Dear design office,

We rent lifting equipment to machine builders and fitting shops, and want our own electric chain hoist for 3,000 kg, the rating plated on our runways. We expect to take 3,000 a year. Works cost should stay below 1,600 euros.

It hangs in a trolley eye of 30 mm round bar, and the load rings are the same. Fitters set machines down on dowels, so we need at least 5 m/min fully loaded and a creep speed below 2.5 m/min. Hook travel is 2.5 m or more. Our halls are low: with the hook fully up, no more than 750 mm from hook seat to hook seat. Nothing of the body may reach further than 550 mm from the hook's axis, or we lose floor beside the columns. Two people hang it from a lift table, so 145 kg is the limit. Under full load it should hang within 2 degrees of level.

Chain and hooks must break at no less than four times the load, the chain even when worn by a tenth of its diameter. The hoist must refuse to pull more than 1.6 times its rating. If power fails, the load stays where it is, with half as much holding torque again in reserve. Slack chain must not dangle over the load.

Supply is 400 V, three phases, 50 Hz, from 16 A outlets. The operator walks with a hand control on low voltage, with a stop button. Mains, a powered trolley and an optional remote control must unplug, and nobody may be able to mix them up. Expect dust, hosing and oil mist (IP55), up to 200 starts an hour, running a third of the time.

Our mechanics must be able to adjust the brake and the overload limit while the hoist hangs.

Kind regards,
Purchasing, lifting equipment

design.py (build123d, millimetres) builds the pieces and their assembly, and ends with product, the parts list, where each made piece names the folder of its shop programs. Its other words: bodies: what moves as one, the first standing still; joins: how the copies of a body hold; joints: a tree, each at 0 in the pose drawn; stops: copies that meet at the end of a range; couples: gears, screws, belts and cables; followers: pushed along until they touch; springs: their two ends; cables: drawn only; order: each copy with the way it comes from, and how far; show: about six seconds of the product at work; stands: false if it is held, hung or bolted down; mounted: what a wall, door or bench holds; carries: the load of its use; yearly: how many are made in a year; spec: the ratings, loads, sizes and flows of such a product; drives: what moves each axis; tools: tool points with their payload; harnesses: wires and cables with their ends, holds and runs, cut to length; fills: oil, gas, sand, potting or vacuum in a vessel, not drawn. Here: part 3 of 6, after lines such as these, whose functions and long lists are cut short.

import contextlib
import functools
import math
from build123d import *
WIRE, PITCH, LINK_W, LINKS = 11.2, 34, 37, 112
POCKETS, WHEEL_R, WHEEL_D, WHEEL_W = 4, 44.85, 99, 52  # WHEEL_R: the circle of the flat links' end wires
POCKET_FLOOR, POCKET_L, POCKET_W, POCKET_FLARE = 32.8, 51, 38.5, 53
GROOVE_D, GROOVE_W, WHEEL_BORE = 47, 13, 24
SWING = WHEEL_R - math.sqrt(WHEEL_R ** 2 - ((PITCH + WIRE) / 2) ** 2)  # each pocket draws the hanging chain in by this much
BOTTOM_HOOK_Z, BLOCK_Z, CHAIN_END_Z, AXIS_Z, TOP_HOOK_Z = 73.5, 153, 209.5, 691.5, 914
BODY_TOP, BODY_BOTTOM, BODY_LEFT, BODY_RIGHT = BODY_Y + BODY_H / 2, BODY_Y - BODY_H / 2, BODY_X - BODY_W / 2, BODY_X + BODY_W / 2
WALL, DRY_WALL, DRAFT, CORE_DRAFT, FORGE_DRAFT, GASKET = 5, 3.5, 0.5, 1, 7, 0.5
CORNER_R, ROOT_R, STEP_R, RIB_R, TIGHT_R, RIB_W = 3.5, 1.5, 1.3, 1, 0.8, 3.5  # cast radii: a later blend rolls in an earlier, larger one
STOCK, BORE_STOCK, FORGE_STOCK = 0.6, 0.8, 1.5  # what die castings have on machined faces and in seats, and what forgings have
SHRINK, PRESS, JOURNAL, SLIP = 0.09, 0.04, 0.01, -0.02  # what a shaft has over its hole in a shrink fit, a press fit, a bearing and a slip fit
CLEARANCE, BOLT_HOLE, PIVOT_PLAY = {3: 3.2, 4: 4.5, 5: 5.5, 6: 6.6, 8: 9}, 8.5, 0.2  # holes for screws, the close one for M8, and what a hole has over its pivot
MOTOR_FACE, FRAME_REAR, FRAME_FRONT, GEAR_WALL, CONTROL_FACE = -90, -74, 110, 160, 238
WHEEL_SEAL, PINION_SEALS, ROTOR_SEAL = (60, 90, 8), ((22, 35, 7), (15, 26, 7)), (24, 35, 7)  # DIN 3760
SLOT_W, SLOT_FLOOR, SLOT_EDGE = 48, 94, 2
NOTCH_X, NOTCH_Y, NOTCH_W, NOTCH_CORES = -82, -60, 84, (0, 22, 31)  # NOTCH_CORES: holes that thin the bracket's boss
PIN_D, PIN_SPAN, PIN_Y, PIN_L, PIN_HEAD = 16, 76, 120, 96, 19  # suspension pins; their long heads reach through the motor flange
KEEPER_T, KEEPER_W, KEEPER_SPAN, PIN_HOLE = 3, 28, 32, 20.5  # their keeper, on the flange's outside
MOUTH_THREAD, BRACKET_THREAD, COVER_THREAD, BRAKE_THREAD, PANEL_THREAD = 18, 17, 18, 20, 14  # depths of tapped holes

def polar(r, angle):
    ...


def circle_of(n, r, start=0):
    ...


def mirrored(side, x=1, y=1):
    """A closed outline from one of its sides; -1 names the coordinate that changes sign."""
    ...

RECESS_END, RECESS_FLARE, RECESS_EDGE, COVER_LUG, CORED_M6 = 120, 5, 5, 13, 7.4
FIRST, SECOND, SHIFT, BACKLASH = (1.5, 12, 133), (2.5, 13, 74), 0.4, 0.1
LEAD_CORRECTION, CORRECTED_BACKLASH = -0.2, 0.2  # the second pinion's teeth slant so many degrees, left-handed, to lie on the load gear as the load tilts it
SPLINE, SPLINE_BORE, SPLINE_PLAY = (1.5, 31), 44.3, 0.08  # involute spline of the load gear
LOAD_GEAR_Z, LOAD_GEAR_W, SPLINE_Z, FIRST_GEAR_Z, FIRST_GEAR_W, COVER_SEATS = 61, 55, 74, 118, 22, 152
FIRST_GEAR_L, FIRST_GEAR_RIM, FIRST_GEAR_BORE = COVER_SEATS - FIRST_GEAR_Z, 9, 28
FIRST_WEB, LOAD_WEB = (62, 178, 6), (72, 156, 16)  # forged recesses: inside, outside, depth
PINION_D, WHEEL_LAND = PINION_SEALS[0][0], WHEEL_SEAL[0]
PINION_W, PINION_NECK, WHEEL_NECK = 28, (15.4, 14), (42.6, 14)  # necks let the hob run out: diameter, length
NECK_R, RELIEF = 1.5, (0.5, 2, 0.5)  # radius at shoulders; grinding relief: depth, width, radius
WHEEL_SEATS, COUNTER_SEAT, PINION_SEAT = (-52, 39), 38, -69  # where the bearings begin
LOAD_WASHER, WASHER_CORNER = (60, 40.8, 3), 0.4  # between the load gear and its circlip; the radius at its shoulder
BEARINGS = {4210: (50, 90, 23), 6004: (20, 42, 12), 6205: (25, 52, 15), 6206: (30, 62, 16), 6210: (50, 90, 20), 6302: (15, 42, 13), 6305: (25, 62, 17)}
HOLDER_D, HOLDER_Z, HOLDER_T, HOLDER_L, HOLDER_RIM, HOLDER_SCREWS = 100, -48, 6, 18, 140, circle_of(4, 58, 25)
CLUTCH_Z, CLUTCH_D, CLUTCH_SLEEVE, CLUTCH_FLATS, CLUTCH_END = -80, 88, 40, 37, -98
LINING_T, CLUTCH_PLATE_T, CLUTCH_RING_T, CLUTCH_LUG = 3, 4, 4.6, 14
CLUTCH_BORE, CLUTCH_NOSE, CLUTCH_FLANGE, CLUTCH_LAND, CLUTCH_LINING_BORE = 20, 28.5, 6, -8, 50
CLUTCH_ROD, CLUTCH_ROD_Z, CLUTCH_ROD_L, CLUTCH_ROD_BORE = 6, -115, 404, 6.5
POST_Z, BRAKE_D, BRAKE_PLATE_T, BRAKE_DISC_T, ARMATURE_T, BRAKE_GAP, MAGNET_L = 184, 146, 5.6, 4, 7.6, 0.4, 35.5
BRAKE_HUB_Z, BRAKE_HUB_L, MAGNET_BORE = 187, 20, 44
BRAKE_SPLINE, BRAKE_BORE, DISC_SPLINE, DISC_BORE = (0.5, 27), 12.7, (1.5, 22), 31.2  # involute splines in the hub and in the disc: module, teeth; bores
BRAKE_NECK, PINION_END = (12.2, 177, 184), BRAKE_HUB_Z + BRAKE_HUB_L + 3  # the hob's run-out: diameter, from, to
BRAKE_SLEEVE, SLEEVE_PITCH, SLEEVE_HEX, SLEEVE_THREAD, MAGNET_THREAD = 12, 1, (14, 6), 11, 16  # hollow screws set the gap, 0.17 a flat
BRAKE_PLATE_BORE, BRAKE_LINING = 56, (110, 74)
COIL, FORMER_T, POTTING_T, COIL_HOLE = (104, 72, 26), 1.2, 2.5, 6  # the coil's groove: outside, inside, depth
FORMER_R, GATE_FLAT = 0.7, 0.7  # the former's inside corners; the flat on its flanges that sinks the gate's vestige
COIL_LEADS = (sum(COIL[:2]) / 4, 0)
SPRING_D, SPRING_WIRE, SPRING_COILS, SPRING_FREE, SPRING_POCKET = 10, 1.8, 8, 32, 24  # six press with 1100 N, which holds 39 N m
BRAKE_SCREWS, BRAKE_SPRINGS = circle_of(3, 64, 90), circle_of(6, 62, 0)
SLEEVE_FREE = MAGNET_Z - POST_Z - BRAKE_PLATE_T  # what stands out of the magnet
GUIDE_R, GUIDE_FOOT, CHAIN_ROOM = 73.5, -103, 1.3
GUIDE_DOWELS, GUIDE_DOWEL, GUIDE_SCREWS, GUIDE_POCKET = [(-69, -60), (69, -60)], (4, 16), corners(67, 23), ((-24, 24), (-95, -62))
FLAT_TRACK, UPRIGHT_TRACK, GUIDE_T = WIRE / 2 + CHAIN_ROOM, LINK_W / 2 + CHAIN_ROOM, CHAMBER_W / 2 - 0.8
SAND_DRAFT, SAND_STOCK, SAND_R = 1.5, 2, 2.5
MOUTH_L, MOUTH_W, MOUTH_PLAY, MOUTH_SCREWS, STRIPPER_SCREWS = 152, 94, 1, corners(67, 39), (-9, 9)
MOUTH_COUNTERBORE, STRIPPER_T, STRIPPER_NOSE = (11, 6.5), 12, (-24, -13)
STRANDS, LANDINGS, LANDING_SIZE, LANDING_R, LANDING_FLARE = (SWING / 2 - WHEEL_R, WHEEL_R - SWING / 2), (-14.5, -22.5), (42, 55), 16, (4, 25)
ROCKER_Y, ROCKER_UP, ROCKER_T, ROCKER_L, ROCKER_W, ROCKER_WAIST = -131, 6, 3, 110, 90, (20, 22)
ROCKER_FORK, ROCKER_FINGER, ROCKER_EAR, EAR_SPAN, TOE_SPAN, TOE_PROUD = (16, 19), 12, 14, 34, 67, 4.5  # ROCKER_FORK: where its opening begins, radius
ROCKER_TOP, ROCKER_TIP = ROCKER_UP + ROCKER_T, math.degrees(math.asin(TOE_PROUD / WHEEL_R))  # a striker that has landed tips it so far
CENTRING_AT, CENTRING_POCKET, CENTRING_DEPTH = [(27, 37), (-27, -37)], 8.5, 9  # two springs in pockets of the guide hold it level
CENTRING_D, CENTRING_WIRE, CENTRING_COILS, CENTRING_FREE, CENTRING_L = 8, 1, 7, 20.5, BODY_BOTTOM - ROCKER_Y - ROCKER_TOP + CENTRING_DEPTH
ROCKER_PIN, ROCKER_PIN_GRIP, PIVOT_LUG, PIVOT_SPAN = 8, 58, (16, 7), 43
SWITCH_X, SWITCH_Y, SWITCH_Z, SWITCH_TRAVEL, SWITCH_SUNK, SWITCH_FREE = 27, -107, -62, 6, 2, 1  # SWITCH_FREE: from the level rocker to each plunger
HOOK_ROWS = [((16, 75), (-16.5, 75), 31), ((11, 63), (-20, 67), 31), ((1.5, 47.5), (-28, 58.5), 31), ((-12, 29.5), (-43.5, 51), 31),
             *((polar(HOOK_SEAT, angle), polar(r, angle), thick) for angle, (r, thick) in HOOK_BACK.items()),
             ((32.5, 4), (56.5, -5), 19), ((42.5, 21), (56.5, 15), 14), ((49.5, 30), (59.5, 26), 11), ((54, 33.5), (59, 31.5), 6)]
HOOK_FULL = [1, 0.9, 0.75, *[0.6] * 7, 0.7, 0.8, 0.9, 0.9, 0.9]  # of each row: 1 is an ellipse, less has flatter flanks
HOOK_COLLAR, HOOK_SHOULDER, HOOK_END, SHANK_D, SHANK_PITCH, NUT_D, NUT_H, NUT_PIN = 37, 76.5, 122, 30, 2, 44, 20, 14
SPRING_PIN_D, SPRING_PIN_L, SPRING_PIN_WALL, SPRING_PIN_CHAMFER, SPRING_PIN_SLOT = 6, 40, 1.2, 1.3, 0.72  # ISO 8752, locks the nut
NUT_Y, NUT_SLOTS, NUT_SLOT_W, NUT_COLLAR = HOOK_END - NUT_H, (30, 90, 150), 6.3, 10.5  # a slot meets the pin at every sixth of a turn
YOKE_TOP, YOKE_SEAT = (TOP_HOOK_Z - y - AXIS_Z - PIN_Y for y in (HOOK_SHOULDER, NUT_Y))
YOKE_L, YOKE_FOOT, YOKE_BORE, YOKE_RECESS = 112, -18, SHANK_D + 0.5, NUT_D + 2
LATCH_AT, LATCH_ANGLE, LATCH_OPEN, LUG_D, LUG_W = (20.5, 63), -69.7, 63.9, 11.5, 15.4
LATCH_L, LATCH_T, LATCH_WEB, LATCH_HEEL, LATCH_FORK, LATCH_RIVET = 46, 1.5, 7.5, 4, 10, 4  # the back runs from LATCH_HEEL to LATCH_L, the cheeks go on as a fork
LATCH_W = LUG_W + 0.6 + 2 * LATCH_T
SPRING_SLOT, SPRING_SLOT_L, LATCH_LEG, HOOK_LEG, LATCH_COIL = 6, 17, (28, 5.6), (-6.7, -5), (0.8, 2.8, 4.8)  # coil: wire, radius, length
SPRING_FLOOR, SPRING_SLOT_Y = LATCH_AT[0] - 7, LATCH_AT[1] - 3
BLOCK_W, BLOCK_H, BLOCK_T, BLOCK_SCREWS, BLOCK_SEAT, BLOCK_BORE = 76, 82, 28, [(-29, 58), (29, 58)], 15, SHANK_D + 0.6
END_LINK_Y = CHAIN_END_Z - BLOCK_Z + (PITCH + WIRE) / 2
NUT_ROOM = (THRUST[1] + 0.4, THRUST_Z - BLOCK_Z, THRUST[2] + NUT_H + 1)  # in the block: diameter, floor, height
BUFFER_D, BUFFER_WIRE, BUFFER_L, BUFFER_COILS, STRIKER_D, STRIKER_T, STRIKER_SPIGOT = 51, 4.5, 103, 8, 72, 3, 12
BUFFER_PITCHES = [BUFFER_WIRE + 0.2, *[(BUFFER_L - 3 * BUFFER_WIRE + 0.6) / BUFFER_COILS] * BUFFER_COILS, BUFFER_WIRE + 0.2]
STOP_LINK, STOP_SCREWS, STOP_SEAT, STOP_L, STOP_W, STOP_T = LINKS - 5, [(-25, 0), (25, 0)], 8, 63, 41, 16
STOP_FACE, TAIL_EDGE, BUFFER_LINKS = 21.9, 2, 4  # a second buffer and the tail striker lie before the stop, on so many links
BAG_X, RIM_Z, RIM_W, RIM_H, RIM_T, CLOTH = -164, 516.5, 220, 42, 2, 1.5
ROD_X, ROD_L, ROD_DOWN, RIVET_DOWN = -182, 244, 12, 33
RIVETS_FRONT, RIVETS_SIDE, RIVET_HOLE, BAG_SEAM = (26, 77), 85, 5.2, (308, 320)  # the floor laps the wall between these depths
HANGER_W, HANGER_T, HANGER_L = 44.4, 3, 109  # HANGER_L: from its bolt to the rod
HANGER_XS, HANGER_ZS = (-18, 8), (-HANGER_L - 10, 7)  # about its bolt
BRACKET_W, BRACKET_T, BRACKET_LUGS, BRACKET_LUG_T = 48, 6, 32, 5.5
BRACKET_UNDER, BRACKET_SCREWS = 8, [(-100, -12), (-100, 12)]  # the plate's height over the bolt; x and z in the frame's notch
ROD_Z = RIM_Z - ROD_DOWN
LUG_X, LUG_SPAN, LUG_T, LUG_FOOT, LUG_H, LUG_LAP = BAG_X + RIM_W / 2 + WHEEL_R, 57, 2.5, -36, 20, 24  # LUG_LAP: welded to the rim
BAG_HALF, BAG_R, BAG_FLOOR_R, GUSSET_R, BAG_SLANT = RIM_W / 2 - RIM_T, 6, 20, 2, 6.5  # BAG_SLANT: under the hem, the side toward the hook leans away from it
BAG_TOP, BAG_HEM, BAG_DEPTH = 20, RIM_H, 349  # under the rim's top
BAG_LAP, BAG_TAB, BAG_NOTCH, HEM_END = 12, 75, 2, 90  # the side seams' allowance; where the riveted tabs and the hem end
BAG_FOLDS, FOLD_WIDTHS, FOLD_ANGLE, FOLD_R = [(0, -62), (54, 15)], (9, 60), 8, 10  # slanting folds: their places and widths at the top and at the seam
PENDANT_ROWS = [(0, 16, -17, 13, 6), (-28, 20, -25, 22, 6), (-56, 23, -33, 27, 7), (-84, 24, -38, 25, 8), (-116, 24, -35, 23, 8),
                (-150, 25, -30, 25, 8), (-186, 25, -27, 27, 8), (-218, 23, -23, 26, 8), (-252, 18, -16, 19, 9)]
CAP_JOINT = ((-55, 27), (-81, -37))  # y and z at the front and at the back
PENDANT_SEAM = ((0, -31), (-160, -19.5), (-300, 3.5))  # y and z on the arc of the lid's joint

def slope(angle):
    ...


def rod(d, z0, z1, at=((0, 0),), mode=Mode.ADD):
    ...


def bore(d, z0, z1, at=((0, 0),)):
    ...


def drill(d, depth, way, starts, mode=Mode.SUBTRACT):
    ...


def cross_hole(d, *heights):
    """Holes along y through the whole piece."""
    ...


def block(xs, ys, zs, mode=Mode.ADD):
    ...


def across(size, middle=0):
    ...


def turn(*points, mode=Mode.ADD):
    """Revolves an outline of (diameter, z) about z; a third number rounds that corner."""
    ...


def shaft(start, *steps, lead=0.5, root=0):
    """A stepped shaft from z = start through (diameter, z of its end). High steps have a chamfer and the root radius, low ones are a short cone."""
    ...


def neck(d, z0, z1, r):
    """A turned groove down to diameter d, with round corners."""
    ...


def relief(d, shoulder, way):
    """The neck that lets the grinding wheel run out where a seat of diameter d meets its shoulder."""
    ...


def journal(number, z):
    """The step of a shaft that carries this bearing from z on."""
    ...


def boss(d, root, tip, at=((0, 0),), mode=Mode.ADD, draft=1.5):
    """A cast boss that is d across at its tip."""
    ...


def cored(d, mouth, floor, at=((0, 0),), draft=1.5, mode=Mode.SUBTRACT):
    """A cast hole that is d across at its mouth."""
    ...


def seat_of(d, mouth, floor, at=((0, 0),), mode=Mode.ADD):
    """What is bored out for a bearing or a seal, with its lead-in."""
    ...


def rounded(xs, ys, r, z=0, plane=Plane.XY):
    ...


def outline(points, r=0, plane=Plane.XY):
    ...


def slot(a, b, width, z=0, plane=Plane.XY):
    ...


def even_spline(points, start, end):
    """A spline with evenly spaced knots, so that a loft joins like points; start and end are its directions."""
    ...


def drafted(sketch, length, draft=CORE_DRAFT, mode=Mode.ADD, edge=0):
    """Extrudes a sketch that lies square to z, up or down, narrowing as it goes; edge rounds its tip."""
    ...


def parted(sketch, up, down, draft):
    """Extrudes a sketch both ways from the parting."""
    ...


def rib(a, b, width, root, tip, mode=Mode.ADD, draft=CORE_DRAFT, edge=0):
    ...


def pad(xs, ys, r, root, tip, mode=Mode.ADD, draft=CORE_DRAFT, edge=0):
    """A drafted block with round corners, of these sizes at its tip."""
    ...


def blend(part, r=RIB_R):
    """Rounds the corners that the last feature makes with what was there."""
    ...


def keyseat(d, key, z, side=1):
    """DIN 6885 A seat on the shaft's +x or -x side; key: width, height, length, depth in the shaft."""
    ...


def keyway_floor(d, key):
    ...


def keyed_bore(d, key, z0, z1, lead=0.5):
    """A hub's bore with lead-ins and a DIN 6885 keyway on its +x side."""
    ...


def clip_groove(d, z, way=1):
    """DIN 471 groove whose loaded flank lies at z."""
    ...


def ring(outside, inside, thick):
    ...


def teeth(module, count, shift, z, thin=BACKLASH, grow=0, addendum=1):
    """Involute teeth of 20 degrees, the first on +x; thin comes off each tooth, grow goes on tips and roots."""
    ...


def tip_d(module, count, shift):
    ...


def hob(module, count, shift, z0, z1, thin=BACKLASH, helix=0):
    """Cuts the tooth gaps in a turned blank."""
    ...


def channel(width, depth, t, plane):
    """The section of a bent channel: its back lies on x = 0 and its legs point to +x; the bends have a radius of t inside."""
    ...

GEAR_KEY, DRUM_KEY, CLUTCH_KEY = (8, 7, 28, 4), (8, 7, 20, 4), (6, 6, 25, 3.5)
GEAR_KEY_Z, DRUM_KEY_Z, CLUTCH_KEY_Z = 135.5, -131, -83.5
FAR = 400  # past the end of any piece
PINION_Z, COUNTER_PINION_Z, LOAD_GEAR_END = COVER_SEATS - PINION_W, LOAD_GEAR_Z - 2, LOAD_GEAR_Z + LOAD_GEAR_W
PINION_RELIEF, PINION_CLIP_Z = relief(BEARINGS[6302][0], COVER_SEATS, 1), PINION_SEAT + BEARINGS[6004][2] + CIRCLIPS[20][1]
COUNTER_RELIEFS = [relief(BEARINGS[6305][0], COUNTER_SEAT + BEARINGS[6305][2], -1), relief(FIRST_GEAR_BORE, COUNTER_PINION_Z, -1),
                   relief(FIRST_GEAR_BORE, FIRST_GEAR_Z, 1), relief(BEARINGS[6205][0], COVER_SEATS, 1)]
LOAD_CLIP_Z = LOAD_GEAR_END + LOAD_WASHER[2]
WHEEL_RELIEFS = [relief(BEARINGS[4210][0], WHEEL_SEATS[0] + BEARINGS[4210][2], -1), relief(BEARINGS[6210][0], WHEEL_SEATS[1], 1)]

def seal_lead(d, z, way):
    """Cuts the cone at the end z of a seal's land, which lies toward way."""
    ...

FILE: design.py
def make_pinion_shaft():
    land = PINION_SEALS[1][0] + SLIP
    with BuildPart() as part:
        shaft(CLUTCH_END - 4, (CLUTCH_BORE + SLIP, PINION_SEAT), (journal(6004, PINION_SEAT)[0], PINION_CLIP_Z + 1), (PINION_D, PINION_Z - PINION_NECK[1]),
              (PINION_NECK[0], PINION_Z), (tip_d(*FIRST[:2], SHIFT), COVER_SEATS), journal(6302, COVER_SEATS), (land, BRAKE_NECK[2]),
              (tip_d(*BRAKE_SPLINE, 0), PINION_END), root=NECK_R)
        neck(*PINION_RELIEF)
        neck(*BRAKE_NECK, NECK_R)
        seal_lead(PINION_D, PINION_CLIP_Z + 1, 1)
        seal_lead(land, BRAKE_NECK[1] + 0.5, -1)
        bore(CLUTCH_ROD_BORE, -FAR, FAR)
        keyseat(CLUTCH_BORE, CLUTCH_KEY, CLUTCH_KEY_Z)
        for z in (CLUTCH_END, PINION_CLIP_Z):
            clip_groove(CLUTCH_BORE, z, -1)
        clip_groove(14, BRAKE_HUB_Z, -1)
        clip_groove(14, BRAKE_HUB_Z + BRAKE_HUB_L)
        hob(*FIRST[:2], SHIFT, PINION_Z - NECK_R, COVER_SEATS)
        hob(*BRAKE_SPLINE, 0, BRAKE_NECK[2] - NECK_R, PINION_END, SPLINE_PLAY)
    return part.part


def web_recesses(web, z0, z1):
    """What the forging dies sink into both sides of a gear."""
    inside, outside, depth = web
    for z, way in ((z0, 1), (z1, -1)):
        turn((inside - 2, z - 4 * way), (outside + 2, z - 4 * way), (outside - depth / 2, z + way * depth, 4), (inside + depth / 2, z + way * depth, 4), mode=Mode.SUBTRACT)


def make_first_gear():
    z0, z1 = FIRST_GEAR_RIM, FIRST_GEAR_RIM + FIRST_GEAR_W
    with BuildPart() as gear:
        shaft(0, (46, z0), (tip_d(*FIRST[::2], -SHIFT), z1), (33, FIRST_GEAR_L), root=NECK_R)
        web_recesses(FIRST_WEB, z0, z1)
        keyed_bore(FIRST_GEAR_BORE, GEAR_KEY, 0, FIRST_GEAR_L)
        block((-keyway_floor(FIRST_GEAR_BORE, GEAR_KEY), 0), across(GEAR_KEY[0]), (0, FIRST_GEAR_L), Mode.SUBTRACT)
        hob(*FIRST[::2], -SHIFT, z0, z1)
    return gear.part


def make_countershaft():
    with BuildPart() as part:
        shaft(COUNTER_SEAT, journal(6305, COUNTER_SEAT), (FIRST_GEAR_BORE, COUNTER_PINION_Z), (tip_d(*SECOND[:2], SHIFT), FIRST_GEAR_Z),
              (FIRST_GEAR_BORE + PRESS / 2, COVER_SEATS), journal(6205, COVER_SEATS), lead=1)
        for size in COUNTER_RELIEFS:
            neck(*size)
        for side in (1, -1):
            keyseat(FIRST_GEAR_BORE, GEAR_KEY, GEAR_KEY_Z, side)
        hob(*SECOND[:2], SHIFT, COUNTER_PINION_Z, FIRST_GEAR_Z, CORRECTED_BACKLASH, LEAD_CORRECTION)
    return part.part


def make_load_gear():
    with BuildPart() as gear:
        shaft(-2, (WHEEL_LAND + 1, 0), (tip_d(*SECOND[::2], -SHIFT), LOAD_GEAR_W), lead=0.8, root=1)
        web_recesses(LOAD_WEB, 0, LOAD_GEAR_W)
        turn((0, -2), (51.5, -2), (50.5, -1.5), (50.5, SPLINE_Z - LOAD_GEAR_Z - 1), (SPLINE_BORE, SPLINE_Z - LOAD_GEAR_Z + 1), (SPLINE_BORE, LOAD_GEAR_W), (0, LOAD_GEAR_W),
             mode=Mode.SUBTRACT)
        extrude(teeth(*SPLINE, 0, 0, thin=0, grow=0.1), LOAD_GEAR_W, mode=Mode.SUBTRACT)
        hob(*SECOND[::2], -SHIFT, 0, LOAD_GEAR_W)
    return gear.part


def make_load_gear_washer():
    return ring(*LOAD_WASHER)


def make_chain_wheel():
    rear, front = WHEEL_SEATS
    (_, seal_d, seal_w), end = PINION_SEALS[0], LOAD_CLIP_Z + 6
    with BuildPart() as wheel:
        shaft(rear, journal(4210, rear), (WHEEL_LAND, -WHEEL_W / 2), (WHEEL_D, -GROOVE_W / 2), (GROOVE_D, GROOVE_W / 2), (WHEEL_D, WHEEL_W / 2),
              (WHEEL_LAND, front), (journal(6210, front)[0], SPLINE_Z - WHEEL_NECK[1]), (WHEEL_NECK[0], SPLINE_Z), (tip_d(*SPLINE, 0), LOAD_GEAR_END), (40, end),
              lead=0.8, root=NECK_R)
        for size in WHEEL_RELIEFS:
            neck(*size)
        neck(40 + SLIP, LOAD_GEAR_END, LOAD_CLIP_Z + 1, WASHER_CORNER)
        clip_groove(40, LOAD_CLIP_Z)
        bore(WHEEL_BORE, rear, end)
        seat_of(seal_d, rear, rear + seal_w + 1, mode=Mode.SUBTRACT)  # DIN 3760
        for x, y in circle_of(POCKETS, 1):  # pockets for the flat links of EN 818-7 chain 11.2 x 34
            face = Plane((0, 0, 0), x_dir=(-y, x, 0), z_dir=(x, y, 0))
            reach = [((POCKET_L - POCKET_W) / 2 + up * slope(POCKET_FLARE), up) for up in (0, 18)]
            loft([slot((-r, 0), (r, 0), POCKET_W, POCKET_FLOOR + up, face) for r, up in reach], mode=Mode.SUBTRACT)
        hob(*SPLINE, 0, SPLINE_Z - NECK_R, LOAD_GEAR_END, SPLINE_PLAY)
    return wheel.part


def make_bearing_holder():
    wheel, pinion, seat = WHEEL_SEATS[0] - HOLDER_Z, PINION_SEAT - HOLDER_Z, BEARINGS[4210][1] - PRESS / 2
    with BuildPart() as holder:
        turn((34, pinion - 3), (52, pinion - 3, 2), (53, -11, 2), (100, -11, 2), (100.5, -HOLDER_T, 2), (HOLDER_RIM - 0.5, -HOLDER_T, 1.5), (HOLDER_RIM, 0),
             (HOLDER_D + SLIP, 0), (HOLDER_D + SLIP, HOLDER_L - 1), (HOLDER_D - 1, HOLDER_L), (seat + 1, HOLDER_L), (seat, HOLDER_L - 1), (seat, wheel),
             (80, wheel), (80, wheel - 2), (43, wheel - 2), (BEARINGS[6004][1], wheel - 3), (BEARINGS[6004][1], pinion), (34, pinion))
        bore(CLEARANCE[8], -HOLDER_T, 0, HOLDER_SCREWS)
    return holder.part


# Brake

def make_brake_plate():
    with BuildPart() as plate:
        add(ring(BRAKE_D, BRAKE_PLATE_BORE, BRAKE_PLATE_T))
        bore(BOLT_HOLE, 0, BRAKE_PLATE_T, BRAKE_SCREWS)
    return plate.part


def hexagon(flats, z0, z1, mode=Mode.ADD):
    with BuildSketch(Plane.XY.offset(z0)) as sketch:
        RegularPolygon(flats / 2, 6, major_radius=False)
    extrude(sketch.sketch, z1 - z0, mode=mode)


def splined_bore(d, spline, length):
    bore(d, 0, length)
    extrude(teeth(*spline, 0, 0, thin=0, grow=0.1), length, mode=Mode.SUBTRACT)


def make_brake_hub():
    with BuildPart() as hub:
        shaft(0, (tip_d(*DISC_SPLINE, 0), BRAKE_HUB_L), lead=0.8)
        splined_bore(BRAKE_BORE, BRAKE_SPLINE, BRAKE_HUB_L)
        hob(*DISC_SPLINE, 0, 0, BRAKE_HUB_L, 2 * SPLINE_PLAY)
    return hub.part


def make_brake_disc():
    with BuildPart() as disc:
        rod(BRAKE_LINING[0], 0, BRAKE_DISC_T)
        splined_bore(DISC_BORE, DISC_SPLINE, BRAKE_DISC_T)
    return disc.part


def make_brake_lining():
    return ring(*BRAKE_LINING, LINING_T)


def make_brake_armature():
    with BuildPart() as armature:
        add(ring(BRAKE_D, MAGNET_BORE, ARMATURE_T))
        for x, y in BRAKE_SCREWS:  # notches that slide on the sleeves and take the torque
            extrude(slot((x, y), (2 * x, 2 * y), BRAKE_SLEEVE + 0.4), ARMATURE_T, mode=Mode.SUBTRACT)
    return armature.part


def make_brake_sleeve():
    flats, high = SLEEVE_HEX
    with BuildPart() as sleeve:
        shaft(0, (BRAKE_SLEEVE, SLEEVE_FREE + SLEEVE_THREAD))
        hexagon(flats, 0, high)
        bore(BOLT_HOLE, 0, FAR)
    return sleeve.part


def make_brake_magnet():
    with BuildPart() as magnet:
        shaft(0, (BRAKE_D, MAGNET_L), lead=1)
        bore(MAGNET_BORE, 0, MAGNET_L)
        turn((COIL[0], 0), (COIL[0], COIL[2]), (COIL[1], COIL[2]), (COIL[1], 0), mode=Mode.SUBTRACT)
        bore(BOLT_HOLE, 0, MAGNET_L, BRAKE_SCREWS)
        bore(BRAKE_SLEEVE, 0, MAGNET_THREAD, BRAKE_SCREWS)
        bore(SPRING_D + 0.5, 0, SPRING_POCKET, BRAKE_SPRINGS)
        bore(COIL_HOLE, 0, MAGNET_L, [COIL_LEADS])
    return magnet.part

def make_coil_former():
    outside, inside, z0, z1 = COIL[0] - 0.6, COIL[1] + 0.6, POTTING_T + 0.5, COIL[2]
    with BuildPart() as former:
        turn((inside, z0), (outside, z0), (outside, z0 + FORMER_T), (inside + 3, z0 + FORMER_T + 0.2, FORMER_R), (inside + 3, z1 - FORMER_T - 0.2, FORMER_R),
             (outside, z1 - FORMER_T), (outside, z1), (inside + 0.5, z1, FORMER_R + FORMER_T))
        block((-FAR, GATE_FLAT - outside / 2), across(FAR), (0, FAR), Mode.SUBTRACT)
        notch = [(COIL_LEADS[0] - COIL_HOLE / 2, COIL_HOLE / 2), (outside, COIL_HOLE)]  # for the leads
        extrude(outline(mirrored(notch, y=-1), RIB_R, Plane.XY.offset(z1)), 2 * FORMER_T, both=True, mode=Mode.SUBTRACT)
    return former.part


def make_brake_coil():
    outside, inside, z0, z1 = COIL[0] - 2, COIL[1] + 3.6, POTTING_T + FORMER_T + 0.7, COIL[2] - FORMER_T - 0.2
    with BuildPart() as coil:
        turn((inside, z0, FORMER_R), (outside, z0), (outside, z1), (inside, z1, FORMER_R))
    return coil.part


def make_coil_potting():
    return ring(*COIL[:2], POTTING_T)


def make_brake_spring():
    return ring(SPRING_D, SPRING_D - 2 * SPRING_WIRE, SPRING_POCKET + BRAKE_GAP)


# Chain path

def along_link(section, y=0):
    """Sweeps a section along the middle of a link's wire; the link lies in the xy plane, long along y."""
    r = (LINK_W - WIRE) / 2
    low, high = across(PITCH + WIRE - 2 * r, y)
    with BuildLine() as path:
        Line((r, low), (r, high))
        ThreePointArc((r, high), (0, high + r), (-r, high))
        Line((-r, high), (-r, low))
        ThreePointArc((-r, low), (0, low - r), (r, low))
    sweep(Plane((r, low, 0), x_dir=(0, 0, 1), z_dir=(0, 1, 0)) * section, path.line)


def link_bed(y):
    """The drafted groove in which half a link lies."""
    r = WIRE / 2 + 0.3
    up, side = polar(r, 90 - FORGE_DRAFT)
    mouth = side + (up + 2) * slope(FORGE_DRAFT)
    with BuildSketch() as section:
        with BuildLine():
            ThreePointArc((up, side), (r, 0), (up, -side))
            Polyline((up, -side), (-2, -mouth), (-2, mouth), (up, side))
        make_face()
    with BuildPart() as bed:
        along_link(section.sketch, y)
    return bed.part


def make_chain_link():
    with BuildPart() as link:
        with BuildSketch() as wire:
            Circle(WIRE / 2)
        along_link(wire.sketch)
        drill(WIRE + 0.4, 5, (0, 1, 0), [((LINK_W - WIRE) / 2, -2.5, 0)], Mode.ADD)  # trimmed butt weld
    return link.part


def guide_outline(more, z):
    with BuildSketch(Plane.XY.offset(z)) as plan:
        Circle(GUIDE_R + more)
        Rectangle(2 * (GUIDE_R + more), more - GUIDE_FOOT, align=(Align.CENTER, Align.MAX))
    return plan.sketch


def guide_half_casting():
    """One of two like halves round the wheel: a deep track for the flat links, a shallow one for the upright links."""
    parting, wheel_room, cheek = UPRIGHT_TRACK, 2 * (WHEEL_R + FLAT_TRACK), GUIDE_T + SAND_STOCK
    with BuildPart() as half:
        parted(guide_outline(SAND_STOCK, parting), cheek - parting, parting + SAND_STOCK, SAND_DRAFT)
        for mouth in (-SAND_STOCK, cheek):
            boss(wheel_room + 0.4, mouth, parting, mode=Mode.SUBTRACT, draft=2)
        rib((0, 0), (0, -FAR), 2 * (WHEEL_R + UPRIGHT_TRACK), -SAND_STOCK, FLAT_TRACK, Mode.SUBTRACT, 2, SAND_R)
        for x in STRANDS:
            pad(across(2 * FLAT_TRACK + SWING, x), (-FAR, 0), 3, -SAND_STOCK, parting, Mode.SUBTRACT, 2, SAND_R)
        for mouth, floor in ((cheek, parting + 3), (0, parting - 3)):
            pad(*GUIDE_POCKET, 8, mouth, floor, Mode.SUBTRACT, 3, SAND_R)
    return half.part


def make_guide_half():
    """Every face that meets the frame's chamber is milled."""
    with BuildPart() as half:
        add(guide_half_casting())
        extrude(guide_outline(0, 0), GUIDE_T, mode=Mode.INTERSECT)
        bore(GUIDE_DOWEL[0], 0, GUIDE_DOWEL[1] / 2 + 1, GUIDE_DOWELS)
        drill(6, MOUTH_THREAD, (0, 1, 0), [(x, GUIDE_FOOT, z) for x, z in GUIDE_SCREWS[:2]])
    return half.part


def chain_cross(x, room):
    """The opening for the flat and the upright links of a strand that swings about x."""
    with BuildSketch() as cross:
        with Locations((x, 0)):
            for wide, deep in ((LINK_W, WIRE), (WIRE, LINK_W)):
                RectangleRounded(wide + SWING + 2 * room, deep + 2 * room, WIRE / 2)
    return cross.sketch


def mouth_outline(more, z):
    return rounded(*(across(size + 2 * (more - MOUTH_PLAY)) for size in (MOUTH_L, MOUTH_W)), 6 + more, z)


def lower_guide_casting():
    """Lies with its underside on z = 0; the chain's crosses open downward through the landings."""
    top, pin = GUIDE_FOOT - BODY_BOTTOM + SAND_STOCK, ROCKER_Y - BODY_BOTTOM
    (long, wide), (flare, angle) = LANDING_SIZE, LANDING_FLARE
    with BuildPart() as guide:
        for y in across(PIVOT_SPAN):  # lugs for the rocker's pin
            pad(across(PIVOT_LUG[0]), across(PIVOT_LUG[1], y), ROOT_R, 1, pin - PIVOT_LUG[0] / 2 - 1, draft=1.2)
        extrude(slot((0, top), (0, pin), 1.1 * PIVOT_LUG[0], plane=Plane.XZ), MOUTH_W, both=True, mode=Mode.INTERSECT)
        for x, z in zip(STRANDS, LANDINGS):
            pad(across(long, x), across(wide), LANDING_R, 1, z - SAND_STOCK, draft=SAND_DRAFT)
        drafted(mouth_outline(SAND_STOCK, top), -top, SAND_DRAFT)
        blend(guide, SAND_R)
        for x, z in zip(STRANDS, LANDINGS):
            mouth, throat = z - SAND_STOCK, CHAIN_ROOM + (top - z - flare) * slope(SAND_DRAFT)
            drafted(Pos(0, 0, mouth) * chain_cross(x, CHAIN_ROOM + (top - mouth) * slope(SAND_DRAFT)), top - mouth, SAND_DRAFT, Mode.SUBTRACT)
            drafted(Pos(0, 0, mouth) * chain_cross(x, throat + (flare + SAND_STOCK) * slope(angle)), 2 * flare + SAND_STOCK, angle, Mode.SUBTRACT)
    return guide.part


def make_lower_guide():
    thick, screws = GUIDE_FOOT - BODY_BOTTOM, MOUTH_SCREWS + GUIDE_SCREWS + [(x, 0) for x in STRIPPER_SCREWS]
    with BuildPart() as guide:
        add(lower_guide_casting())
        extrude(mouth_outline(0, thick), -FAR, mode=Mode.INTERSECT)
        for x, z in zip(STRANDS, LANDINGS):
            block(across(LANDING_SIZE[1], x), across(FAR), (-FAR, z), Mode.SUBTRACT)
        cross_hole(ROCKER_PIN, ROCKER_Y - BODY_BOTTOM)
        bore(CLEARANCE[6], 0, thick, screws)
        bore(MOUTH_COUNTERBORE[0], -SAND_R, MOUTH_COUNTERBORE[1], screws)
        bore(CENTRING_POCKET, 0, CENTRING_DEPTH, CENTRING_AT)
    return guide.part


def make_stripper():
    half = WHEEL_R - SWING - LINK_W / 2 - CHAIN_ROOM
    with BuildPart() as stripper:
        extrude(outline(mirrored([(half, GUIDE_FOOT), (half, STRIPPER_NOSE[0]), (half - 1.5, STRIPPER_NOSE[1])], x=-1)), STRIPPER_T / 2, both=True)
        bore(GROOVE_D + 2, *across(STRIPPER_T))
        drill(6, MOUTH_THREAD + 1, (0, 1, 0), [(x, GUIDE_FOOT, 0) for x in STRIPPER_SCREWS])
    return stripper.part


def make_limit_rocker():
    """Rocks about y, with a fork round each landing and clear of the chain. A striker lifts a pair of toes, and the finger on that side presses its switch."""
    (crotch, r), prong = ROCKER_FORK, TOE_SPAN / 2 + ROCKER_T
    with BuildPart() as rocker:
        with BuildSketch(Plane.XY.offset(ROCKER_UP)):
            add(rounded((ROCKER_WAIST[0] / 2, ROCKER_L / 2), across(ROCKER_W), ROCKER_T))
            add(rounded((crotch, FAR), across(TOE_SPAN - 2 * ROCKER_T), r), mode=Mode.SUBTRACT)
            add(rounded((WHEEL_R - ROCKER_EAR / 2 - ROCKER_T, FAR), across(2 * prong), 1), mode=Mode.SUBTRACT)
            add(slot((SWITCH_X, ROCKER_W / 2), (SWITCH_X, 1 - SWITCH_Z), ROCKER_FINGER))
            mirror(about=Plane.YZ)
            Rectangle(*ROCKER_WAIST)
        extrude(amount=ROCKER_T)
        toes = [(x, y, BODY_BOTTOM + z - TOE_PROUD - ROCKER_Y) for x, z in zip(across(2 * WHEEL_R), LANDINGS) for y in across(TOE_SPAN + EAR_SPAN - 2 * ROCKER_T)]
        for x, y, tip in [(0, 0, -ROCKER_EAR / 2), *toes]:
            with BuildPart():
                extrude(channel(EAR_SPAN, 30, ROCKER_T, Plane((x, y, ROCKER_TOP), x_dir=(0, 0, -1), z_dir=(1, 0, 0))), ROCKER_EAR, both=True)
                extrude(slot((x, tip + ROCKER_EAR / 2), (x, FAR), ROCKER_EAR, plane=Plane.XZ), prong, both=True, mode=Mode.INTERSECT)
        cross_hole(ROCKER_PIN + PIVOT_PLAY)
    return rocker.part


def make_rocker_spring():
    return ring(CENTRING_D, CENTRING_D - 2 * CENTRING_WIRE, CENTRING_L)


def make_rocker_pin():
    clip_z, head_z = across(ROCKER_PIN_GRIP)
    with BuildPart() as pin:
        shaft(clip_z - 3, (ROCKER_PIN - 0.05, head_z), (1.5 * ROCKER_PIN, head_z + 2.5))
        clip_groove(ROCKER_PIN, clip_z, -1)
    return pin.part


def screw_seats(places, width, top, seat):
    """Forged recesses, open to the side, for the screws' heads and nuts."""
    with BuildPart(mode=Mode.PRIVATE) as seats:
        for x, y in places:
            rib((x, y), (2 * x, y), width, top, seat, draft=FORGE_DRAFT)
        fillet(seats.edges().group_by(Axis.Z)[0], 2)
    add(seats.part, mode=Mode.SUBTRACT)


def stop_half_forging():
    """Two of them clamp a link of the slack chain; the joint lies on z = 0."""
    with BuildPart() as half:
        pad(across(STOP_L), across(STOP_W), 7, -FORGE_STOCK, STOP_T, draft=5)
        fillet(half.edges().group_by(Axis.Z)[-1], 2.5)
        for s in (-1, 1):  # room for the links on either side
            drafted(outline([(-8, s * 3.5), (8, s * 3.5), (15, s * 30), (-15, s * 30)], 3, Plane.XY.offset(-FORGE_STOCK)), 2 * STOP_T, -5, Mode.SUBTRACT)
        screw_seats(STOP_SCREWS, 16, STOP_T, STOP_SEAT)
        add(link_bed(0), mode=Mode.SUBTRACT)
    return half.part


def make_stop_half():
    with BuildPart() as half:
        add(stop_half_forging())
        split(bisect_by=Plane.XY)
        bore(CLEARANCE[6], 0, STOP_T, STOP_SCREWS)
    return half.part


# Hooks

def hook_section(inner, outer, thick, full):
    """An egg-shaped section, thickest toward the inside and drafted from the parting."""
    a, b = Vector(*inner), Vector(*outer)
    shares = [[math.copysign(abs(round(v, 9)) ** full, v) for v in point] for point in circle_of(16, 1)[:9]]
    lean, halves = (b - a).normalized() * slope(FORGE_DRAFT), []
    for side in (Vector(0, 0, 1), Vector(0, 0, -1)):
        points = [(a + b) / 2 + (a - b) / 2 * along + (side + lean * along) * thick / 2 * up * (1 + 0.45 * (1 - full) * along) for along, up in shares]
        halves.append(even_spline(points, lean + side, lean - side))
    return Face(Wire(halves))


def hook_forging():
    shank, shoulder, end = SHANK_D + 2 * FORGE_STOCK, HOOK_SHOULDER + FORGE_STOCK, HOOK_END + FORGE_STOCK
    with BuildPart() as stem:
        turn((0, HOOK_SHOULDER - 12), (SHANK_D - 4, HOOK_SHOULDER - 7), (HOOK_COLLAR, HOOK_SHOULDER - 2.5, 2), (HOOK_COLLAR, shoulder - 0.5),
             (shank, shoulder + 1), (shank, end + 1), (0, end + 1))
        extrude(outline([(0, end + 0.8), (-20, end - 1.6), (-20, FAR), (20, FAR), (20, end - 1.6)], plane=Plane.YZ), 20, both=True, mode=Mode.SUBTRACT)
    with BuildPart() as hook:
        loft([hook_section(*row, full) for row, full in zip(HOOK_ROWS, HOOK_FULL)])
        add(stem.part, rotation=(-90, 0, 0))
        parted(slot(LATCH_AT, (0, LATCH_AT[1] - 2), LUG_D), LUG_W / 2, LUG_W / 2, 5)
    return hook.part


def make_hook():
    with BuildPart() as chips:
        turn((SHANK_D, HOOK_SHOULDER), (60, HOOK_SHOULDER), (60, FAR), (0, FAR), (0, HOOK_END), (SHANK_D - 2.4, HOOK_END), (SHANK_D, HOOK_END - 1.2))
    with BuildPart() as hook:
        add(hook_forging())
        add(chips.part, rotation=(-90, 0, 0), mode=Mode.SUBTRACT)  # the shank, with M30 x 2 at its end
        extrude(slot(*((y, 0) for y in across(SPRING_SLOT_L, SPRING_SLOT_Y)), SPRING_SLOT, SPRING_FLOOR, Plane.YZ), 20, mode=Mode.SUBTRACT)
        bore(LATCH_RIVET + PIVOT_PLAY, -LUG_W, LUG_W, [LATCH_AT])
        bore(SPRING_PIN_D, -SHANK_D, SHANK_D, [(0, NUT_Y + NUT_PIN)])
    return hook.part


def make_hook_nut():
    with BuildPart() as nut:
        shaft(0, (NUT_D, NUT_H), lead=1)
        bore(SHANK_D, 0, NUT_H)
        with Locations((0, 0, NUT_H)):
            for angle in NUT_SLOTS:
                Box(2 * NUT_D, NUT_SLOT_W, 2 * (NUT_H - NUT_COLLAR), rotation=(0, 0, angle), mode=Mode.SUBTRACT)
    return nut.part


def make_latch():
    """Turns about z and points along x, with its back toward +y; its fork takes the hook's tip."""
    heel, tip, ear = -LUG_D / 2, LATCH_L + LATCH_FORK, LATCH_WEB - 2 * LATCH_T
    with BuildPart() as latch:
        extrude(channel(LATCH_W, 2 * LATCH_WEB, LATCH_T, Plane((heel, LATCH_WEB, 0), x_dir=(0, -1, 0), z_dir=(1, 0, 0))), tip - heel)
        with BuildSketch():
            add(outline([(heel, heel), (-heel, heel), (14, -2.5), (tip, -1), (tip, ear), (heel, ear)], 2))
            with Locations((LATCH_HEEL, 0)):
                Rectangle(LATCH_L - LATCH_HEEL, 2 * LATCH_WEB, align=Align.MIN)
        extrude(amount=LATCH_W, both=True, mode=Mode.INTERSECT)
        bore(LATCH_RIVET + PIVOT_PLAY, -LATCH_W, LATCH_W)
    return latch.part


def latch_leg():
    """The tip of the spring's long leg, from the pivot, in the hook's directions."""
    return polar(math.hypot(*LATCH_LEG), LATCH_ANGLE + math.degrees(math.atan2(LATCH_LEG[1], LATCH_LEG[0])))


def latch_coil():
    """The angle at which the spring's coil begins, and its turns."""
    start, end = (math.degrees(math.atan2(y, x) + s * math.acos(LATCH_COIL[1] / math.hypot(x, y))) for (x, y), s in ((latch_leg(), 1), (HOOK_LEG, -1)))
    return start, 5 + (end - start) % 360 / 360


def make_latch_spring():
    """When free, its legs stand 40 degrees further apart."""
    (wire, r, height), (start, turns) = LATCH_COIL, latch_coil()
    with BuildPart() as spring:
        with BuildLine() as path:
            coil = Edge.make_helix(height / turns, height, r, (0, 0, -height / 2)).rotate(Axis.Z, start)
            first = Line((*latch_leg(), -height / 2), coil @ 0)
            add([coil.trim(k / 12, (k + 1) / 12) for k in range(12)])
            Line(coil @ 1, (*HOOK_LEG, height / 2))
        with BuildSketch(Plane(first @ 0, z_dir=first % 0)):
            Circle(wire / 2)
        sweep(path=path.line)
    return spring.part


def yoke_forging():
    """Hangs on the two suspension pins, which lie on y = 0."""
    side = [(24, YOKE_SEAT - 3), (25, YOKE_FOOT), (YOKE_L / 2, YOKE_FOOT), (YOKE_L / 2, YOKE_TOP - 7.5), (24, YOKE_TOP + 3)]
    with BuildPart() as yoke:
        with BuildSketch() as plan:
            add(outline(mirrored(side, x=-1)))
            fillet([v for v in plan.vertices() if abs(v.X) > 50], 12)
            fillet([v for v in plan.vertices() if abs(v.X) < 26], 3)
        parted(plan.sketch, SLOT_W / 2 - 0.6, SLOT_W / 2 - 0.6, 5)
    return yoke.part


def make_yoke():
    with BuildPart() as yoke:
        add(yoke_forging())
        block(across(FAR), (YOKE_TOP, FAR), across(FAR), Mode.SUBTRACT)
        drill(YOKE_RECESS, NUT_H, (0, -1, 0), [(0, YOKE_SEAT, 0)])
        cross_hole(YOKE_BORE)
        bore(PIN_D + 0.03, -SLOT_W, SLOT_W, [(x, 0) for x in across(PIN_SPAN)])
    return yoke.part


def make_suspension_pin():
    with BuildPart() as pin:
        shaft(MOTOR_FACE, (PIN_HEAD, -PIN_L / 2), (PIN_D - 0.04, PIN_L / 2 - 1))
        neck(*relief(PIN_D, -PIN_L / 2, 1))
        bore(6, MOTOR_FACE, MOTOR_FACE + 12)  # M6, to draw it
    return pin.part


def keeper_shape(thick):
    with BuildPart() as keeper:
        extrude(slot((-PIN_SPAN / 2, 0), (PIN_SPAN / 2, 0), KEEPER_W), thick)
        bore(CLEARANCE[6], 0, thick, [(x, 0) for x in across(KEEPER_SPAN)])
    return keeper.part


def make_pin_keeper():
    return keeper_shape(KEEPER_T)


def make_keeper_gasket():
    with BuildPart() as sheet:
        add(keeper_shape(GASKET))
        bore(PIN_HOLE, 0, GASKET, [(x, 0) for x in across(PIN_SPAN)])
    return sheet.part


def block_half_forging():
    """Two of them close round the last link and the hook's thrust bearing; the joint lies on z = 0."""
    d, floor, height = NUT_ROOM
    with BuildPart() as half:
        pad(across(BLOCK_W - 4), (2, BLOCK_H - 2), 9, -FORGE_STOCK, BLOCK_T - 5, draft=5)
        fillet(half.edges().group_by(Axis.Z)[-1], 4)
        loft([rounded(across(BLOCK_W - 6), (2.5, 52), 9, BLOCK_T - 9), rounded(across(BLOCK_W - 18), (4.5, 45), 6, BLOCK_T)])
        fillet(half.edges().group_by(Axis.Z)[-1], 3)
        screw_seats(BLOCK_SCREWS, 20, BLOCK_T, BLOCK_SEAT)
        with BuildPart(mode=Mode.SUBTRACT) as hollow:
            loft([rounded(across(width), (floor + less, floor + height - less), 6, z) for width, less, z in ((d - 2, 1, -2), (28, 4, 17))])
            fillet(hollow.edges().group_by(Axis.Z)[-1], 4)
        add(link_bed(END_LINK_Y), mode=Mode.SUBTRACT)
    return half.part


def make_block_half():
    d, floor, height = NUT_ROOM
    with BuildPart() as half:
        add(block_half_forging())
        split(bisect_by=Plane.XY)
        drill(BLOCK_BORE, floor + 1, (0, 1, 0), [(0, -1, 0)])
        drill(d, height, (0, 1, 0), [(0, floor, 0)])
        bore(BOLT_HOLE, 0, BLOCK_T, BLOCK_SCREWS)
    return half.part


def make_buffer_spring():
    """Its end coils are closed and ground."""
    r = (BUFFER_D - BUFFER_WIRE) / 2
    with BuildPart() as spring:
        for k, pitch in enumerate(BUFFER_PITCHES):
            z = BUFFER_WIRE / 2 - 0.5 + sum(BUFFER_PITCHES[:k])
            with BuildSketch(Plane.XZ):
                with Locations((r, z)):
                    Circle(BUFFER_WIRE / 2)
            sweep(path=Edge.make_helix(pitch, pitch, r, (0, 0, z)), is_frenet=True)
        block(across(FAR), across(FAR), (0, BUFFER_L), Mode.INTERSECT)
    return spring.part


def striker_on(plate):
    """The plate with the spigot that centres the spring, and the chain's cross."""
    with BuildPart() as striker:
        add(plate)
        rod(BUFFER_D - 2 * BUFFER_WIRE - 0.2, -STRIKER_SPIGOT, 0)
        fillet([e for e in striker.edges().filter_by(Plane.XY) if e.center().Z < TIGHT_R / 2], TIGHT_R)
        with BuildSketch():
            for angle in (0, 90):
                SlotOverall(LINK_W + 0.8, WIRE + 0.8, rotation=angle)
        extrude(amount=STRIKER_SPIGOT, both=True, mode=Mode.SUBTRACT)
    return striker.part


def make_striker():
    with BuildPart() as disc:
        rod(STRIKER_D, 0, STRIKER_T)
    return striker_on(disc.part)


def make_tail_striker():
    """Long enough for the rocker's toes, and no wider than its spring, so that it passes the bag's rim; its round edge slides on the cloth"""
    with BuildPart() as plate:
        with BuildSketch():
            SlotOverall(STRIKER_D, BUFFER_D)
        extrude(amount=STRIKER_T)
        fillet(plate.edges().group_by(Axis.Z)[-1], TAIL_EDGE)
    return striker_on(plate.part)


# Chain bag, drawn upright about the middle of the rim's top

def rivet_places(sides=(-1, 1)):
    """A point on the rim's outside and the way in, for each rivet."""
    half = RIM_W / 2
    front = [((s * x, t * half, -RIVET_DOWN), (0, -t, 0)) for s in sides for t in (-1, 1) for x in RIVETS_FRONT]
    return front + [((s * half, t * RIVETS_SIDE, -RIVET_DOWN), (-s, 0, 0)) for s in sides for t in (-1, 1)]


def rim_half(side):
    with BuildPart() as rim:
        extrude(channel(RIM_W, RIM_W / 2, RIM_T, Plane((side * RIM_W / 2, 0, -RIM_H), x_dir=(-side, 0, 0), z_dir=(0, 0, 1))), RIM_H)
        for at, way in rivet_places([side]):
            drill(RIVET_HOLE, RIM_T, way, [at])
        if side < 0:
            drill(BOLT_HOLE, RIM_W, (0, 1, 0), [(ROD_X - BAG_X, -RIM_W / 2, -ROD_DOWN)])
    return rim.part


def make_outer_rim():
    return rim_half(-1)


def make_inner_rim():
    return rim_half(1)


def bag_side_x(down):
    return BAG_HALF - (down - BAG_HEM) * slope(BAG_SLANT)


def bag_profile(inset, right):
    """The bag from the front, set in by so much on the left and on the right."""
    side = [(BAG_HALF - right, -BAG_TOP), *((bag_side_x(down) - right, -down) for down in (BAG_HEM, BAG_SEAM[1]))]
    return outline([(inset - BAG_HALF, -BAG_TOP), *side, (inset - BAG_HALF, -BAG_SEAM[1])], plane=Plane.XZ)


def fold(top, foot, inset):
    """The wedge that a fold takes out of the front panel."""
    a, b = (Vector(x, inset - BAG_HALF + width / 2 * slope(FOLD_ANGLE), -down) for x, width, down in zip((top, foot), FOLD_WIDTHS, (BAG_TOP, BAG_SEAM[1])))
    start = Plane(a, x_dir=(b - a).cross(Vector(0, 1, 0)), z_dir=b - a).offset(-BAG_TOP)
    with BuildSketch(start, mode=Mode.PRIVATE) as vee:
        add(outline([(0, 0), *((x, BAG_HALF * slope(FOLD_ANGLE)) for x in across(2 * BAG_HALF))]))
        fillet(vee.vertices().sort_by(Axis.Y)[0], FOLD_R + inset)
    return extrude(vee.sketch, FAR, start.z_dir, mode=Mode.PRIVATE)


@functools.cache
def bag_shape(inset):
    folds = [fold(*places, inset) for places in BAG_FOLDS]
    folds += [wedge.mirror(plane) for wedge in folds for plane in (Plane.XZ, Plane((0, 0, 0), z_dir=(1, -1, 0)))]
    with BuildPart() as shape:
        extrude(bag_profile(inset, inset + CLOTH), BAG_HALF - inset, both=True)
        fillet(shape.edges() - shape.edges().filter_by(Plane.XY), BAG_R - inset)
        add(folds, mode=Mode.SUBTRACT)
        fillet([e for e in shape.edges(Select.NEW) if e.length > RIM_W], FOLD_R - inset)
    return shape.part


def rivet_holes():
    for at, way in rivet_places():
        drill(RIVET_HOLE, 2 * (RIM_T + CLOTH), way, [at])


def make_bag():
    """Front, left and back in one cut; its ends turn in behind the side panel, as a riveted tab and a seam's allowance."""
    with BuildPart() as bag:
        add(bag_shape(0))
        add(bag_shape(CLOTH), mode=Mode.SUBTRACT)
        block((0, FAR), across(2 * BAG_TAB), (-FAR, 0), Mode.SUBTRACT)
        block((0, FAR), across(2 * (BAG_HALF - BAG_R - BAG_LAP)), (-FAR, -BAG_HEM), Mode.SUBTRACT)
        block((BAG_HALF - BAG_R - 2 * CLOTH, FAR), across(FAR), across(BAG_NOTCH, -BAG_HEM), Mode.SUBTRACT)
        rivet_holes()
    return bag.part


def make_bag_side():
    """The panel toward the hook: it is smooth inside, where the tail striker passes."""
    with BuildPart() as side:
        for inset, mode in ((0, Mode.ADD), (CLOTH, Mode.SUBTRACT)):
            with BuildPart(mode=mode) as shape:
                extrude(bag_profile(0, inset), BAG_HALF - BAG_R, both=True)
                fillet(shape.edges().filter_by(Axis.Y).group_by(Axis.Z)[1], FOLD_R - inset)
        rivet_holes()
    return side.part


def make_bag_hem():
    """Webbing that is sewn inside three sides of the bag's mouth and doubles it under the rivets"""
    with BuildPart() as hem:
        add(bag_shape(CLOTH))
        add(bag_shape(2 * CLOTH), mode=Mode.SUBTRACT)
        block((-FAR, HEM_END), across(FAR), (-BAG_HEM, 0), Mode.INTERSECT)
        rivet_holes()
    return hem.part


def floor_from_front(more, r=0):
    side = [(bag_side_x(down) + more, -down) for down in (0, BAG_DEPTH + more if r else FAR)]
    return outline([(-BAG_HALF - more, 0), *side, (-BAG_HALF - more, side[1][1])], r, Plane.XZ)


def floor_from_left(more):
    return rounded(across(2 * (BAG_HALF + more)), (-BAG_DEPTH - more, 0), BAG_FLOOR_R + more, plane=Plane.YZ)


def make_bag_floor():
    """Cut as a cross: two flaps roll up the wall's front and back, and two gussets close its ends."""
    with BuildPart() as gussets:
        for more, mode in ((CLOTH, Mode.ADD), (0, Mode.SUBTRACT)):
            extrude(floor_from_front(more, GUSSET_R + more), FAR, both=True, mode=mode)
        extrude(floor_from_left(CLOTH), FAR, both=True, mode=Mode.INTERSECT)
        for s in (-1, 1):
            block(across(FAR), (s * (BAG_HALF - BAG_FLOOR_R), s * FAR), (-FAR, GUSSET_R - BAG_DEPTH), Mode.SUBTRACT)
    with BuildPart() as floor:
        for more, mode in ((CLOTH, Mode.ADD), (0, Mode.SUBTRACT)):
            extrude(floor_from_left(more), FAR, both=True, mode=mode)
        extrude(floor_from_front(-GUSSET_R), FAR, both=True, mode=Mode.INTERSECT)
        add(gussets.part)
        split(bisect_by=Plane.XY.offset(-BAG_SEAM[0]), keep=Keep.BOTTOM)
    return floor.part


def make_bag_hanger():
    """Hangs from its bolt at the origin."""
    with BuildPart() as hanger:
        extrude(channel(HANGER_W, HANGER_W, HANGER_T, Plane((HANGER_XS[0], 0, 0))), FAR, both=True)
        extrude(rounded((-FAR, HANGER_XS[1]), HANGER_ZS, HANGER_ZS[1], plane=Plane.XZ), HANGER_W, both=True, mode=Mode.INTERSECT)
        cross_hole(BOLT_HOLE, 0, -HANGER_L)
    return hanger.part


def bag_bracket_casting():
    """About the hanger's bolt."""
    top, x = AXIS_Z + NOTCH_Y - ROD_Z - HANGER_L, BRACKET_SCREWS[0][0] - WHEEL_R - ROD_X
    screws = [(x, y) for _, y in BRACKET_SCREWS]
    with BuildPart() as bracket:
        for y in across(BRACKET_LUGS):
            pad((-10, 20), across(BRACKET_LUG_T, y), ROOT_R, BRACKET_UNDER + 1, -10, draft=1.5)
        extrude(outline([(-11, 30), (-11, -10), (8, -10), (30, 12), (30, 30)], 8, Plane.XZ), 40, both=True, mode=Mode.INTERSECT)
        pad((-21, x + 12), across(BRACKET_W), 4, BRACKET_UNDER, BRACKET_UNDER + BRACKET_T, draft=2, edge=2)
        blend(bracket, TIGHT_R)
        boss(16, BRACKET_UNDER + 1, top, screws, draft=2)
        blend(bracket)
        cored(CORED_M6, top, BRACKET_UNDER, screws, 2)
    return bracket.part


def make_bag_bracket():
    with BuildPart() as bracket:
        add(bag_bracket_casting())
        cross_hole(BOLT_HOLE)
    return bracket.part


def make_bag_lug():
    """Welded to the rim, it hangs on the rocker's pin at the origin."""
    with BuildPart() as lug:
        extrude(slot((0, 0), (5, LUG_FOOT + ROCKER_PIN), 2 * ROCKER_PIN, plane=Plane.XZ), LUG_SPAN / 2, both=True)
        block(across(FAR), across(LUG_SPAN - 2 * LUG_T), across(FAR), Mode.SUBTRACT)
        extrude(channel(LUG_SPAN, 5 - LUG_X, LUG_T, Plane((LUG_X, 0, LUG_FOOT))), LUG_H)
        block((LUG_X, LUG_X + LUG_T), across(LUG_SPAN - 6 * LUG_T), (RIM_Z - AXIS_Z - ROCKER_Y - LUG_LAP, LUG_FOOT))
        cross_hole(ROCKER_PIN + PIVOT_PLAY)
    return lug.part


# Pendant: it hangs down y from its sleeve, and its face looks along z

def pendant_shell(inset):
    """The grip's shape, or the room in it; its sides narrow toward the face."""
    sections = []
    for k, (y, half, back, front, r) in enumerate(PENDANT_ROWS):
        side = [(half - inset, back + inset), (half - inset - (front - back - 2 * inset) * slope(CORE_DRAFT), front - inset)]
        plane = Plane.XZ.offset(-y + inset * (k == 0))
        if k == len(PENDANT_ROWS) - 1:
            plane = Plane((0, y + inset, 0), x_dir=(1, 0, 0), z_dir=(0, -1, slope(2)))
        sections.append(outline(mirrored(side, x=-1), r - inset, plane))
    loft(sections)

def behind_seam(gap=0):
    with BuildSketch(Plane.YZ, mode=Mode.PRIVATE) as side:
        with BuildLine():
            ThreePointArc(*PENDANT_SEAM)
            Polyline(PENDANT_SEAM[2], (PENDANT_SEAM[2][0], -100), (0, -100), PENDANT_SEAM[0])
        make_face()
    return Pos(0, 0, -gap) * extrude(side.sketch, 100, both=True, mode=Mode.PRIVATE)


def cap_joint(offset=0):
    """The slanting joint between cap and case; it looks toward the cap."""
    (y0, z0), (y1, z1) = CAP_JOINT
    return Plane((0, y0, z0), x_dir=(1, 0, 0), z_dir=(0, z0 - z1, y1 - y0)).offset(offset)
